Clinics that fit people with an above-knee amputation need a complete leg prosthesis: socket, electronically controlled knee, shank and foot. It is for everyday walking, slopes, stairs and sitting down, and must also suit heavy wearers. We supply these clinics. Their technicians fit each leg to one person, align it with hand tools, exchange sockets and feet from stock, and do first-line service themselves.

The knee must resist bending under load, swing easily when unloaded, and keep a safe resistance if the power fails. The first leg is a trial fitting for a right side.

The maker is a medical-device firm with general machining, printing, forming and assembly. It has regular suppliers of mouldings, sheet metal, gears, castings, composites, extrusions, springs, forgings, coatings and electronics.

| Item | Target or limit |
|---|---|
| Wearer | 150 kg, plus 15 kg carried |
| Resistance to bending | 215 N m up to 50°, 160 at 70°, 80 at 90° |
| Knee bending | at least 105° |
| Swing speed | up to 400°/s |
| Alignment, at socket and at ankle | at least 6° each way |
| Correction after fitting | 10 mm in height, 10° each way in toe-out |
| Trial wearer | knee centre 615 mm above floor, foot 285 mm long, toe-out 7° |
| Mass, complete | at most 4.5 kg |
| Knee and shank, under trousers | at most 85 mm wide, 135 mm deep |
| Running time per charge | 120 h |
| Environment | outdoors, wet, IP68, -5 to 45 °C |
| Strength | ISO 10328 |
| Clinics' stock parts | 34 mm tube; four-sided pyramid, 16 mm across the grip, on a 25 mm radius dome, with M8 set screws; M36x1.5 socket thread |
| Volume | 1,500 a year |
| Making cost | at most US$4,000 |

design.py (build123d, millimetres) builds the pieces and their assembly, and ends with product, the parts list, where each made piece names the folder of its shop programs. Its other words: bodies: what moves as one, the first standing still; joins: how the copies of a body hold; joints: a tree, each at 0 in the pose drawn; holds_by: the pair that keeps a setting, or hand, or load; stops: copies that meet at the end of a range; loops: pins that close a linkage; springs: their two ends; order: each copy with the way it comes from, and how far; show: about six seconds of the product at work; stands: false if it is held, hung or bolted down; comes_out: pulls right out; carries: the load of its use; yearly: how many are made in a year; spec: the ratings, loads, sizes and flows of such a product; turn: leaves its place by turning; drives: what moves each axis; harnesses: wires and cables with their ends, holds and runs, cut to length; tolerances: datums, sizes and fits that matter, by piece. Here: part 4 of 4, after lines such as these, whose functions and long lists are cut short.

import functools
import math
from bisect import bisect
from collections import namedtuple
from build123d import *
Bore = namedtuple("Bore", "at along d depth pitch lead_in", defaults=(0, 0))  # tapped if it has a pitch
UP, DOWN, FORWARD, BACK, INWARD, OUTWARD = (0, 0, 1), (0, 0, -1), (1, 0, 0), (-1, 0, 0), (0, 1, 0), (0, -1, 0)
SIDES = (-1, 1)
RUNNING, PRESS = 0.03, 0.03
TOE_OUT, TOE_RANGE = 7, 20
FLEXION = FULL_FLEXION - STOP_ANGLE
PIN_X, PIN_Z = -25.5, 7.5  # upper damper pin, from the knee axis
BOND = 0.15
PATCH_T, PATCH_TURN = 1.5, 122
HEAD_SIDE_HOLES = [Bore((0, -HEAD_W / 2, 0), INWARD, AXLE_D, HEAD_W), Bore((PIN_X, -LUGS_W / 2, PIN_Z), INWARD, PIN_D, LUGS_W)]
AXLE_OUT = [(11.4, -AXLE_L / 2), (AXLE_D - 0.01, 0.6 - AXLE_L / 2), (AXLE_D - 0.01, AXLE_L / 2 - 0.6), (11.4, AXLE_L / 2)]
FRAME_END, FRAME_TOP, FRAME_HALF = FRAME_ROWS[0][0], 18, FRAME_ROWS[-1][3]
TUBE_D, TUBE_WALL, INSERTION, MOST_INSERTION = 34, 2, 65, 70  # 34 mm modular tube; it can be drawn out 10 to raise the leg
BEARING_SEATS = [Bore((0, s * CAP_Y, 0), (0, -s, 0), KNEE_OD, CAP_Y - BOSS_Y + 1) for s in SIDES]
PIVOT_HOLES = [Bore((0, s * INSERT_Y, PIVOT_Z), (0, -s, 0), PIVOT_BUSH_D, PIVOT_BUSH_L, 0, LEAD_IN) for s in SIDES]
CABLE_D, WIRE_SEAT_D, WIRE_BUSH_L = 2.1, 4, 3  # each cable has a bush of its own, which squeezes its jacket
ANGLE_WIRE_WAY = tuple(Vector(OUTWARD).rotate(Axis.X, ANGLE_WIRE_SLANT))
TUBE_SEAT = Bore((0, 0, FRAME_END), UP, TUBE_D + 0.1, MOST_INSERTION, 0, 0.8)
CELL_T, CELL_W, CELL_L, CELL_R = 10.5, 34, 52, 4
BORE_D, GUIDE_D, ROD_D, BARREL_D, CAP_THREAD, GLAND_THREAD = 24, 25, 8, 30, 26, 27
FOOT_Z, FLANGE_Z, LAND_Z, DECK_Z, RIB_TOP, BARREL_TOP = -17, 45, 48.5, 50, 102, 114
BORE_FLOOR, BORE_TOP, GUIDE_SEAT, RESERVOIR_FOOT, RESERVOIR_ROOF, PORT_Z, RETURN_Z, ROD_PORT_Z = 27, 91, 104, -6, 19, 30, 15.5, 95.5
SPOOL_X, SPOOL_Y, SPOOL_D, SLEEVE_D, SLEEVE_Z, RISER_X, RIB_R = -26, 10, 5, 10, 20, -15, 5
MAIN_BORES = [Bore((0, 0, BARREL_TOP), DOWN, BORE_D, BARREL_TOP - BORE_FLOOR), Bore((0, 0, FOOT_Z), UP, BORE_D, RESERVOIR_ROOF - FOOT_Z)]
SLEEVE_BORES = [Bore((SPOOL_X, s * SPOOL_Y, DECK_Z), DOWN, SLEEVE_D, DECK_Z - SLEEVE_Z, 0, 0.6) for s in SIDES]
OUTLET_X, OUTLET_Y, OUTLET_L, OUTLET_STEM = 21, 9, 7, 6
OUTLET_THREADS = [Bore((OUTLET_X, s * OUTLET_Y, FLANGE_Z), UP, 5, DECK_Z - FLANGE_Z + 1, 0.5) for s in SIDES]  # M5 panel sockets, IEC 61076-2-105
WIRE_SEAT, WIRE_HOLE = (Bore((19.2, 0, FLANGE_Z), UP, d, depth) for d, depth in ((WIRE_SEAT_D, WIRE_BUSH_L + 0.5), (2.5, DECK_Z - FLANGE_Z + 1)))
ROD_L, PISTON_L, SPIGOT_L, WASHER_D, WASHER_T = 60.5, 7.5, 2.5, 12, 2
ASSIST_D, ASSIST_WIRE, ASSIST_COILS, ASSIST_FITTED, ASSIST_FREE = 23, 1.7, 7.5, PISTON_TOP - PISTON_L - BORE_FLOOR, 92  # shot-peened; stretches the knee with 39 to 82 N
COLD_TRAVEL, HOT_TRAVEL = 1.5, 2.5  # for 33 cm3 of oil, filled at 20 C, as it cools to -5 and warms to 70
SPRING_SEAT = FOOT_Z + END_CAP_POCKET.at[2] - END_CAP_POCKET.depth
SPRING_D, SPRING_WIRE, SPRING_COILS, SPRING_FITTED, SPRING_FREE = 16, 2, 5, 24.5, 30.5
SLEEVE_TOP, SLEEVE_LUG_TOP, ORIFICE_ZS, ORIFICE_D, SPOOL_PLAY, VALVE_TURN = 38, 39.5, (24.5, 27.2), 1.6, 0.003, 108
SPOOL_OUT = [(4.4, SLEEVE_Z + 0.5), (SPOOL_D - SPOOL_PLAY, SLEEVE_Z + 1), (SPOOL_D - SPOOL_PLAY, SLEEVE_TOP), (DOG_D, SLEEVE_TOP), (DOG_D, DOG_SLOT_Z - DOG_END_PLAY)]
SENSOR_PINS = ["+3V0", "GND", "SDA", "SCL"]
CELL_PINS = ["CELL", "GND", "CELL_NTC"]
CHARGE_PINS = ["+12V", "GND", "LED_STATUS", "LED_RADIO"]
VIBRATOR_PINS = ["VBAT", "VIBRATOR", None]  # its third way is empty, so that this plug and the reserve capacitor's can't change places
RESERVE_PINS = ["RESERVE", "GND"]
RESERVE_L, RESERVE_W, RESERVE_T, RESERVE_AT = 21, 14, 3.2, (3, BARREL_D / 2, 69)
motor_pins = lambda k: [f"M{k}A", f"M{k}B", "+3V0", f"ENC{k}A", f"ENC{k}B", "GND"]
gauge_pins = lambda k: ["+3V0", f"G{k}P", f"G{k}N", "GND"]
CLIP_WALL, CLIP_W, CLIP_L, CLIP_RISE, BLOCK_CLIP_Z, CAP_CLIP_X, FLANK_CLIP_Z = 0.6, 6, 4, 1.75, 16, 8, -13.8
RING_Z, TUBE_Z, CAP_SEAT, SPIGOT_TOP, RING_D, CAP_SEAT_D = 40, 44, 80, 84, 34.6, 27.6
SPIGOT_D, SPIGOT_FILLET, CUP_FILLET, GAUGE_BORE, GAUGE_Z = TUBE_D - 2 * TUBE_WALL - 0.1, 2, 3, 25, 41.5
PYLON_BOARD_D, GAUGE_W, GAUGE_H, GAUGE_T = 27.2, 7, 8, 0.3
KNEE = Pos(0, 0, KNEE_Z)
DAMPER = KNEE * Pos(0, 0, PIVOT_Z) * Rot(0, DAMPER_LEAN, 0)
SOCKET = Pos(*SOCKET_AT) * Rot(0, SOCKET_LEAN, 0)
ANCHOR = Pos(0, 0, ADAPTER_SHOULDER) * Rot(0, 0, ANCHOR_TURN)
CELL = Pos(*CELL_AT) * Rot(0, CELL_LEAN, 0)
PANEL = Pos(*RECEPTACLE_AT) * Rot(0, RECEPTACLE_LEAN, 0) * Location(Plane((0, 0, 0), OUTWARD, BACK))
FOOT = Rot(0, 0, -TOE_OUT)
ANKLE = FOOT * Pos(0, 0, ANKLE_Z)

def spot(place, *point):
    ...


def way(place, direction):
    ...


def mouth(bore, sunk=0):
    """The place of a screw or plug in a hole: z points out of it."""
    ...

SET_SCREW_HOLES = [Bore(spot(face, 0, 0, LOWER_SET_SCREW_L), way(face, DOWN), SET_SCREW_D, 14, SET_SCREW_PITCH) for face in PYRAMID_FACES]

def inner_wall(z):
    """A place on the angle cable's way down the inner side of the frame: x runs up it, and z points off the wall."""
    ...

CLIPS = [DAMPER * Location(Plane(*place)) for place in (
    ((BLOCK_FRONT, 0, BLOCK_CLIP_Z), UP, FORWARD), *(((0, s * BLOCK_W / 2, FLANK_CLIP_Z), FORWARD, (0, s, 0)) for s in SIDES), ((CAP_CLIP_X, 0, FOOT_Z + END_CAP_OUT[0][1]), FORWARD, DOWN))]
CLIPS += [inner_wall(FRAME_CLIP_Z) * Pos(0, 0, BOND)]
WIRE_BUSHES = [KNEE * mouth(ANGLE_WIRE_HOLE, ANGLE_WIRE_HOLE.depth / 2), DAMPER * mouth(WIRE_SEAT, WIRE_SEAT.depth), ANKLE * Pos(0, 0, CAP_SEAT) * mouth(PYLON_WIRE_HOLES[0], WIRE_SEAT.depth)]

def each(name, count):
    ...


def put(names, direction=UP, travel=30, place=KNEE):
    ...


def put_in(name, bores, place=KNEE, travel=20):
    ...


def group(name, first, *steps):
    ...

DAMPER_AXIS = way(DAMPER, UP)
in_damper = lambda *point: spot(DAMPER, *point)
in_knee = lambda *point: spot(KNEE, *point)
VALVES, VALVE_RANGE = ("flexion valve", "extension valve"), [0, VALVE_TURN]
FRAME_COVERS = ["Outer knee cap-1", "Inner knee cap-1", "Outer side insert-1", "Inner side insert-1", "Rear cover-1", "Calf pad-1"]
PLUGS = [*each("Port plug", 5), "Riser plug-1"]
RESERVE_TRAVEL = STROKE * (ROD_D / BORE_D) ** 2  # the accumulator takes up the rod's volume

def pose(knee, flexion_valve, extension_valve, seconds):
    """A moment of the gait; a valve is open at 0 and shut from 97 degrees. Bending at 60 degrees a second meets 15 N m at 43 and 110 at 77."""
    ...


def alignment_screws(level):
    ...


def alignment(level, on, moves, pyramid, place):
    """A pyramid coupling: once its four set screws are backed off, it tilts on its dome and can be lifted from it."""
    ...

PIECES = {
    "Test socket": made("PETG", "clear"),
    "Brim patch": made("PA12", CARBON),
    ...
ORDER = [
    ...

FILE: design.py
    group("socket", "Test socket-1",
          put("Air valve-1", INWARD, 20), put("Brim patch-1", way(Rot(0, 0, PATCH_TURN), FORWARD), 50, SOCKET), put("Socket base-1", DOWN, 120, SOCKET), put("Socket anchor-1", DOWN),
          {"put": ["Anchor resin-1"], "in_place": "poured"}, put("Socket adapter-1", DOWN), put("Pinch screw-1", INWARD, 30, ANCHOR)),
    {"put": ["@foot"]},
    put("@pylon"), *put_in("Lower set screw", SET_SCREW_HOLES, FOOT),
    put("@knee", UP, INSERTION + 10), put(each("Clamp screw", 2), INWARD, 40),
    put("@socket"), *put_in("Upper set screw", SET_SCREW_HOLES),
]


def wires(nets, a, b, colours, first=1, amps=0.02, gauge=30):
    """The first two carry the current."""
    return [[net, f"{a}.{first + k}", f"{b}.{k + 1}", f"AWG{gauge if k < 2 else 30} PTFE {colour}", amps if k < 2 else 0.02] for k, (net, colour) in enumerate(zip(nets, colours.split()))]


def cable(nets, a, b, colours, amps=0.02, gauge=30, d=CABLE_D):
    """All that runs in the wet has a polyurethane jacket, which is stripped only on the dry side of its bush."""
    cores = [[net, str(k + 1), str(k + 1), colour, amps if k < 2 else 0.02] for k, (net, colour) in enumerate(zip(nets, colours.split()))]
    return [{"kind": f"{len(nets)}xAWG{gauge} PUR flex cable", "d": d, "from": a, "to": b, "cores": cores}]


def on_board(board, reference, **words):
    return {"board": f"{board} board-1", "ref": reference, **words}


def on_unit(copy, by, place, at, out, row, pitch=1):
    return {"on": copy, "by": by, "at": spot(place, *at), "out": way(place, out), "row": way(place, row), "pitch": pitch}


def taped(copy, place, at, along, by="tape"):
    return {"by": by, "on": copy, "at": spot(place, *at), "along": way(place, along)}


def clipped(k):
    return {"by": f"Cable clip-{k}", "at": spot(CLIPS[k - 1], 0, 0, CLIP_RISE), "along": way(CLIPS[k - 1], FORWARD)}


def sealed(k):
    return {"by": f"Wire bush-{k}", "at": spot(WIRE_BUSHES[k - 1], 0, 0, WIRE_BUSH_L / 2), "along": way(WIRE_BUSHES[k - 1], UP)}


def on_outlet(k, by):
    """Its solder cups stand inside the housing, and its plug hangs under the flange."""
    z, out = (FLANGE_Z + OUTLET_STEM, UP) if by == "solder" else (FLANGE_Z - OUTLET_L, DOWN)
    return on_unit(("Cell outlet-1", "Sensor outlet-1")[k], by, DAMPER, (*OUTLET_THREADS[k].at[:2], z), out, INWARD)


def in_tube(place, z, rise, quarter_turns):
    """Spare length, coiled in the pylon."""
    return [spot(place * Rot(0, 0, 90 * k), 0, 10, z + rise * k) for k in range(quarter_turns)]


OWN_SIDE = "each lead reaches only the socket on its own side"
SENSOR_COLOURS = "red black blue yellow"
CELL_COLOURS = "red black white"
# The pylon's moulded pair hangs in the tube on the knee's cable; it is joined by hand under the clamp, and the spare cable is pushed back into the tube
PYLON_PLUG = {"on": "Frame-1", "by": "M5 4", "at": in_knee(-10.8, 0, FRAME_END), "row": FORWARD}

# Rails: +12V, 0.96 A from the magnetic plug, through the charge board; +5V, 0.66 A from the step-down converter U4 to the charger U5;
# VBAT, 3.0 to 4.2 V, 0.95 A at most, from the protected cell through the fuse F1; +3V0, 14 mA from the regulator U6. With 3 mA for the motors in the mean, the cell lasts 135 hours.
# Valve motors, 0.45 A stalled: bridges U3 and U7; their encoders on the processor's port; harnesses "Valve 1" and "Valve 2" on J1 and J2.
# Charging contacts and both lights: harness "Charge" on J3. Vibrator, 80 mA: switch Q1, its own leads on J5.
# Cell with thermistor, knee angle encoder (I2C) and the pylon's gauge converter (I2C): harness "Shin" on J4, then "Cell", "Angle" and "Pylon".
# The moulded plugs of "Cell" and "Angle" are screwed into their outlets and clipped while the damper stands half out of the frame's open back.
# There is no stop button. At each start, the watchdog's too, the processor runs the valves onto their stops, the flexion valve shut, and counts from there.
# It comes to each setting from the open side, so the play of gears and dog always lies the same way.
# If the cell drops out, the reserve capacitor on J6 gives 0.3 J or more; the 0.17 J that set the flexion valve to its preset resistance come from it, and the valve stays so without current.
# Polyurethane resin covers the angle board, the gauges and each jacket's end; it is not drawn
HARNESSES = [
    *({"name": f"Valve {k}", "after": "Board screw-1",
       "ends": {"main": on_board("Main", f"J{k}", keyed=OWN_SIDE),
                "motor": on_unit(f"Valve motor-{k}", "solder", DAMPER, (SPOOL_X, s * 15.2, 79), (0, s * 0.5, 1), FORWARD, 1.27)},
       "holds": {"side": taped("Cylinder-1", DAMPER, (7, s * 16.2, 94), (1, 0, 1))},
       "runs": [["main", 29, in_damper(16, s * 13, 110), in_damper(12.5, s * 16.8, 104), "side", 40, in_damper(-8, s * 16.8, 86), in_damper(-20, s * 17, 84.5), "motor"]],
       "wires": wires(motor_pins(k), "main", "motor", "red white blue green yellow black", amps=0.45)} for k, s in zip((1, 2), SIDES)),
    {"name": "Vibrator", "after": "Board screw-1",
     "ends": {"main": on_board("Main", "J5"), "motor": on_unit("Vibrator-1", "lead", DAMPER, (7, -16.4, 64), DOWN, FORWARD)},
     "runs": [["main", 27, in_damper(18.5, -14, 53), in_damper(13, -17, 54), "motor"]],
     "wires": wires(VIBRATOR_PINS, "main", "motor", "red blue", amps=0.08)},
    {"name": "Charge", "after": "Board screw-1",
     "ends": {"main": on_board("Main", "J3"), "panel": on_board("Charge", "J2", out=way(DAMPER * PANEL, DOWN))},
     "runs": [["main", 75, in_damper(17, -4, 114), in_damper(8, -15, 113), in_damper(-3, -17, 104), in_damper(-14, -10, 93), "panel"]],
     "wires": wires(CHARGE_PINS, "main", "panel", "red black green blue", amps=0.35)},
    {"name": "Reserve", "after": "Board screw-1",
     "ends": {"main": on_board("Main", "J6"),
              "store": on_unit("Reserve capacitor-1", "lead", DAMPER * Pos(*RESERVE_AT), (0, RESERVE_T / 2, -RESERVE_L / 2), DOWN, FORWARD)},
     "runs": [["main", 28, in_damper(18.5, 13, 53), in_damper(12, 17, 53), "store"]],
     "wires": wires(RESERVE_PINS, "main", "store", "red black")},
    {"name": "Shin", "after": "Board screw-1",
     "ends": {"main": on_board("Main", "J4", fitted_in_place=True), "pylon": {**PYLON_PLUG, "out": UP, "mates": "Pylon.knee"}, "cell": on_outlet(0, "solder"), "angle": on_outlet(1, "solder"),
              "jacket": {"by": "strip", "body": "cylinder", "at": in_damper(*WIRE_HOLE.at[:2], DECK_Z + 0.5), "along": way(DAMPER, DOWN)}},
     "holds": {"block": clipped(1), "cap": clipped(4)},
     "runs": [["main", 16, in_damper(22, -5, 56), "cell"], ["main", 16, in_damper(22, 5, 56), "angle"],
              ["main", 8, "jacket", 35, sealed(2)["at"], "block", 45, in_damper(21, 0, -11), "cap", 96, *in_tube(KNEE * Rot(0, 0, 90), -193, -7, 4), "pylon"]],
     "wires": [*wires(CELL_PINS, "main", "cell", CELL_COLOURS, amps=0.95, gauge=28), *wires(SENSOR_PINS, "main", "jacket", SENSOR_COLOURS, 4), *wires(SENSOR_PINS, "main", "angle", SENSOR_COLOURS, 8)],
     "cables": cable(SENSOR_PINS, "jacket", "pylon", SENSOR_COLOURS)},
    {"name": "Cell", "after": "Battery-1",
     "ends": {"cell": on_unit("Battery-1", "lead", KNEE * CELL, (1, -CELL_W / 2, CELL_L - 2.5), (1, -1, 0), UP), "knee": on_outlet(0, "M5 3")},
     "holds": {"flank": clipped(2)},
     "runs": [["cell", 85, in_knee(-38, -25, -133), in_knee(-25, -25, -158), "flank", 45, in_damper(18, -15, -5), "knee"]],
     "cables": cable(CELL_PINS, "cell", "knee", CELL_COLOURS, amps=0.95, gauge=28, d=2.2)},
    {"name": "Angle", "after": "Angle encoder board-1",
     "ends": {"board": on_board("Angle encoder", "J1", out=ANGLE_WIRE_WAY), "knee": on_outlet(1, "M5 4")},
     "holds": {**{name: taped("Frame-1", inner_wall(z), (0, 0, CABLE_D / 2 + BOND), FORWARD, "glue") for name, z in (("cheek", -48), ("middle", -92))}, "calf": clipped(5), "flank": clipped(3)},
     "runs": [["board", 43, sealed(1)["at"], in_knee(0.5, 24.3, -24), "cheek", 46, "middle", 46, "calf", 62, in_knee(-24, 26, -160), "flank", 45, in_damper(18, 15, -5), "knee"]],
     "cables": cable(SENSOR_PINS, "board", "knee", SENSOR_COLOURS)},
    {"name": "Pylon", "after": "Pylon board-1",
     "ends": {"board": on_board("Pylon", "J1", out=UP),
              "knee": {**PYLON_PLUG, "out": DOWN, "mates": "Shin.pylon"}},
     "holds": {"seal": sealed(3)},
     "runs": [["board", 13, "seal", 200, *in_tube(ANKLE, SPIGOT_TOP + 38, 9, 9), "knee"]],
     "cables": cable(SENSOR_PINS, "board", "knee", SENSOR_COLOURS)},
    # The gauges' leads are soldered with the board standing beside the receiver's mouth, and coil up under it as it is laid on
    *({"name": f"Gauge {k}", "after": f"Strain gauge-{k}",
       "ends": {"board": on_board("Pylon", f"J{k + 1}", out=DOWN),
                "gauge": on_unit(f"Strain gauge-{k}", "lead", ANKLE, (s * (GAUGE_BORE / 2 - GAUGE_T), 0, GAUGE_Z + GAUGE_H - 1), (-s, 0, 1), OUTWARD)},
       "runs": [["gauge", 95, *in_tube(ANKLE * Rot(0, 0, 90 - 90 * s), GAUGE_Z + 14, 5.5, 5), "board"]],
       "wires": wires(gauge_pins(k), "board", "gauge", "red green white black")} for k, s in ((1, 1), (2, -1))),
]

in_bore = lambda bore, size, ra: {"at": spot(mouth(bore, bore.depth / 2), 0, 0, 0), "d": bore.d, "size": size, "ra": ra}

on_shaft = lambda d, z, size, ra: {"features": [{"at": (-d / 2, 0, z), "size": size, "ra": ra}]}
TOLERANCES = {
    "Frame": {"features": [in_bore(seat, "H7", 1.6) for seat in (*BEARING_SEATS, *PIVOT_HOLES, TUBE_SEAT)]},
    "Cylinder": {"features": [in_bore(bore, "H7", 0.4) for bore in MAIN_BORES + SLEEVE_BORES]},
    "Knee axle": on_shaft(AXLE_OUT[1][0], 0, "h6", 0.2),
    "Piston rod": on_shaft(ROD_D - RUNNING, ROD_L / 2, "h6", 0.2),
    "Knee head": {"features": [in_bore(bore._replace(depth=10), "H7", 0.8) for bore in HEAD_SIDE_HOLES]},
    # Spool and sleeve are lapped in pairs to 3 to 9 microns, the sleeve in a ring that squeezes it as its seat does; shut under 118 N m, the knee sinks 0.4 degrees a second at most
    "Valve spool": on_shaft(SPOOL_OUT[1][0], SPOOL_OUT[1][1] + 1, [-0.003, 0], 0.1),
    "Valve sleeve": {"features": [in_bore(Bore((0, 0, SLEEVE_Z), UP, SPOOL_D, SLEEVE_TOP - SLEEVE_Z), [0, 0.003], 0.1)]},
}

product = {
    "name": "Transfemoral leg prosthesis with microprocessor knee",
    "yearly": 1500,
    "pieces": {name: piece if "bought" in piece else {"folder": name.lower().replace(" ", "_"), **piece} for name, piece in PIECES.items()},
    "bodies": {
        "foot": ["Toe spring-1"],
        "pylon": ["Pylon tube-1", "Pylon ring-1", "Pylon receiver-1", *each("Strain gauge", 2), "Pylon board-1", "Pylon cap-1", "Wire bush-3"],
        "shin": ["Frame-1", *each("Knee bush", 2), "Axle seal-1", *each("Trunnion bush", 2), *each("Extension bumper", 2), *FRAME_COVERS, *each("Clamp screw", 2),
                 "Battery cradle-1", "Battery-1", *each("Cradle screw", 2), "Cable clip-5", "Wire bush-1", "Angle encoder board-1", *each("Angle board screw", 2)],
        "head": ["Knee head-1", "Knee axle-1", "Axle set screw-1", "Magnet cup-1", "Angle magnet-1", "Flexion stop-1", *each("Stop screw", 2), "Damper pin-1", "Damper pin screw-1"],
        "socket": ["Socket adapter-1", "Socket anchor-1", "Anchor resin-1", "Pinch screw-1", "Socket base-1", "Test socket-1", "Brim patch-1", "Air valve-1"],
        **{name: [copy] for level in ("Lower", "Upper") for name, copy in zip(alignment_screws(level), each(f"{level} set screw", 4))},
        "cylinder": ["Cylinder-1", *each("Pivot pin", 2), *each("Check valve", 2), "Valve retainer-1", "Relief valve-1", *PLUGS, "Fill seal-1", "Fill screw-1", *each("Valve sleeve", 2), *each("Sleeve seal", 2),
                     "Rod guide-1", "Guide seal-1", "Rod seal-1", "Gland nut-1", "Rod wiper-1", "Collar seal-1", "Extension spring-1", "Accumulator spring-1", "Accumulator cap-1", "Cap seal-1",
                     "Motor plate-1", *each("Plate dowel", 2), *each("Plate screw", 2), *each("Valve motor", 2), *each("Motor screw", 4),
                     "Main board-1", *each("Board screw", 2), "Vibrator-1", "Reserve capacitor-1", "Cell outlet-1", "Sensor outlet-1", "Wire bush-2", *each("Cable clip", 4),
                     "Housing gasket-1", "Electronics housing-1", *each("Housing screw", 4),
                     "Status light guide-1", "Radio light pipe-1", *each("Plug magnet", 2), *each("Charging contact", 2), "Charge board-1"],
        "rod": ["Piston rod-1", "Piston washer-1", "Piston-1", "Piston seal-1", "Piston O-ring-1", "Rod eye-1", "Eye bush-1"],
        "accumulator": ["Accumulator piston-1", "Accumulator seal-1", "Accumulator back-up ring-1"],
        **{valve: [f"{name}-{k}" for name in ("Valve spool", "Spool seal", "Drive dog", "Dog set screw", "Valve motor shaft")] for k, valve in enumerate(VALVES, 1)},
    },
    # Thread locker secures all threads but those of the clamp screws; it is not listed as a join
    "joins": [
        *([a, b, "glue"] for a, b in (  # the cell sits on foam tape, which lets it be pulled out
            ("Test socket-1", "Socket base-1"), ("Brim patch-1", "Test socket-1"), ("Air valve-1", "Test socket-1"), ("Socket anchor-1", "Socket base-1"), ("Magnet cup-1", "Knee axle-1"),
            ("Anchor resin-1", "Socket base-1"), ("Battery-1", "Battery cradle-1"), ("Vibrator-1", "Cylinder-1"), ("Reserve capacitor-1", "Cylinder-1"), ("Angle magnet-1", "Magnet cup-1"),
            *((copy, "Cylinder-1") for copy in each("Cable clip", 3)), ("Cable clip-4", "Accumulator cap-1"), ("Cable clip-5", "Frame-1"), ("Heel wedge-1", "Toe spring-1"), ("Foot shell sole-1", "Foot shell-1"))),
        *([copy, "Frame-1", "glue"] for copy in FRAME_COVERS),
        *([copy, "Electronics housing-1", "glue"] for copy in ("Status light guide-1", "Radio light pipe-1", *each("Plug magnet", 2), *each("Charging contact", 2))),
        *([copy, "Pylon receiver-1", "glue"] for copy in ("Pylon tube-1", "Pylon board-1", "Pylon cap-1", *each("Strain gauge", 2))),
        *([copy, "Foot adapter-1", "glue"] for copy in each("Ankle cap", 2)),
        *([copy, "Frame-1", "press"] for copy in (*each("Knee bush", 2), "Axle seal-1", *each("Trunnion bush", 2), *each("Extension bumper", 2))),
        *([copy, "Cylinder-1", "press"] for copy in (*each("Valve sleeve", 2), *each("Plate dowel", 2), *each("Check valve", 2), "Valve retainer-1", "Relief valve-1", *PLUGS)),  # valves and plugs are spread in place
        *([copy, seat, "press"] for copy, seat in zip(each("Wire bush", 3), ("Frame-1", "Cylinder-1", "Pylon cap-1"))),
        ["Eye bush-1", "Rod eye-1", "press"], ["Rod wiper-1", "Gland nut-1", "press"], ["Rod seal-1", "Rod guide-1", "press"],
        *([copy, "Charge board-1", "solder"] for copy in each("Charging contact", 2)),
    ],
    "joints": [
        *alignment("Lower", "foot", "pylon", "Foot adapter-1", ANKLE),
        # Only the lead limits the tube's turn, and other heights, from 299 to 514, come from cutting the tube
        {"name": "tube clamp", "type": "turn-slide", "on": "pylon", "moves": "shin", "at": in_knee(0, 0, FRAME_END + INSERTION / 2), "axis": UP,
         "range": {"slide": [INSERTION - MOST_INSERTION, INSERTION], "turn": [-TOE_OUT - TOE_RANGE, TOE_RANGE - TOE_OUT]}, "comes_out": True, "holds_by": ["Frame-1", "Pylon tube-1"]},
        # The wearer moves the knee and the oil brakes it. With no stop, the head's lip would land on the frame at about 129, before this socket adapter met the housing at 133
        {"name": "knee", "type": "hinge", "on": "shin", "moves": "head", "at": in_knee(0, 0, 0), "axis": OUTWARD, "range": [0, FLEXION], "holds_by": "load"},
        *alignment("Upper", "head", "socket", "Knee head-1", KNEE),
        {"name": "damper pivot", "type": "hinge", "on": "shin", "moves": "cylinder", "at": in_damper(0, 0, 0), "axis": INWARD},
        {"name": "damper stroke", "type": "slide", "on": "cylinder", "moves": "rod", "at": in_damper(0, 0, GUIDE_SEAT), "axis": DAMPER_AXIS},
        {"name": "accumulator", "type": "slide", "on": "cylinder", "moves": "accumulator", "at": in_damper(0, 0, SPRING_SEAT + SPRING_FITTED), "axis": way(DAMPER, DOWN), "range": [-COLD_TRAVEL, RESERVE_TRAVEL + HOT_TRAVEL], "holds_by": "load"},
        *({"name": valve, "type": "hinge", "on": "cylinder", "moves": valve, "at": in_damper(*bore.at), "axis": DAMPER_AXIS, "range": VALVE_RANGE} for valve, bore in zip(VALVES, SLEEVE_BORES)),
    ],
    "loops": [{"between": ["rod", "head"], "at": in_knee(PIN_X, 0, PIN_Z), "axis": INWARD}],
    "stops": [{"joint": "knee", "at": 0, "between": ["Knee head-1", "Extension bumper-1"]}, {"joint": "knee", "at": FLEXION, "between": ["Flexion stop-1", "Frame-1"]},
              {"joint": "tube clamp.slide", "at": INSERTION - MOST_INSERTION, "between": ["Frame-1", "Pylon tube-1"]},
              {"joint": "accumulator", "at": -COLD_TRAVEL, "between": ["Accumulator piston-1", "Cylinder-1"]},
              *({"joint": valve, "at": end, "between": [f"Valve spool-{k}", f"Valve sleeve-{k}"]} for k, valve in enumerate(VALVES, 1) for end in VALVE_RANGE)],
    "springs": [{"copy": "Accumulator spring-1", "from": ["cylinder", in_damper(0, 0, SPRING_SEAT)], "to": ["accumulator", in_damper(0, 0, SPRING_SEAT + SPRING_FITTED)]},
                {"copy": "Extension spring-1", "from": ["cylinder", in_damper(0, 0, BORE_FLOOR)], "to": ["rod", in_damper(0, 0, BORE_FLOOR + ASSIST_FITTED)]}],
    # At 3.6 V, and the speed at the rated torque; a spool's seal asks 0.004 to 0.008 N m
    "drives": [{"joint": valve, "by": [f"Valve motor-{k}", f"Valve motor shaft-{k}"], "rated": 0.02, "peak": 0.076, "speed": 400} for k, valve in enumerate(VALVES, 1)],
    "harnesses": HARNESSES,
    "tolerances": TOLERANCES,
    "order": ORDER,  # the oil, ISO VG 22, goes in under vacuum before the fill screw, with the accumulator held at its level by a gauge; this is no step here
    "show": [pose(0, VALVE_TURN, 0, 0.5), pose(15, 75, 30, 0.6), pose(3, 0, 30, 0.5), pose(60, 18, 0, 0.9), pose(0, 75, 28, 0.9), pose(100, 66, 0, 1.7), pose(0, 100, 12, 1.4)],
    "carries": [{"on": ["Test socket-1"], "newtons": 1620}],  # a wearer of 150 kg with a load of 15
    "stands": False,  # it is worn or held
    "spec": {"grams": 3800,
             "loads": [{"in": "Cylinder-1", "bar": 200}],  # the relief valve's lowest setting: 215 N m or more up to 50 degrees, 160 at 70 and 80 at 90; the damper's dead centre is at 106
             "ip": 68, "use": "outdoor, wet", "run_hours": 120, "celsius": [-5, 45]},
}
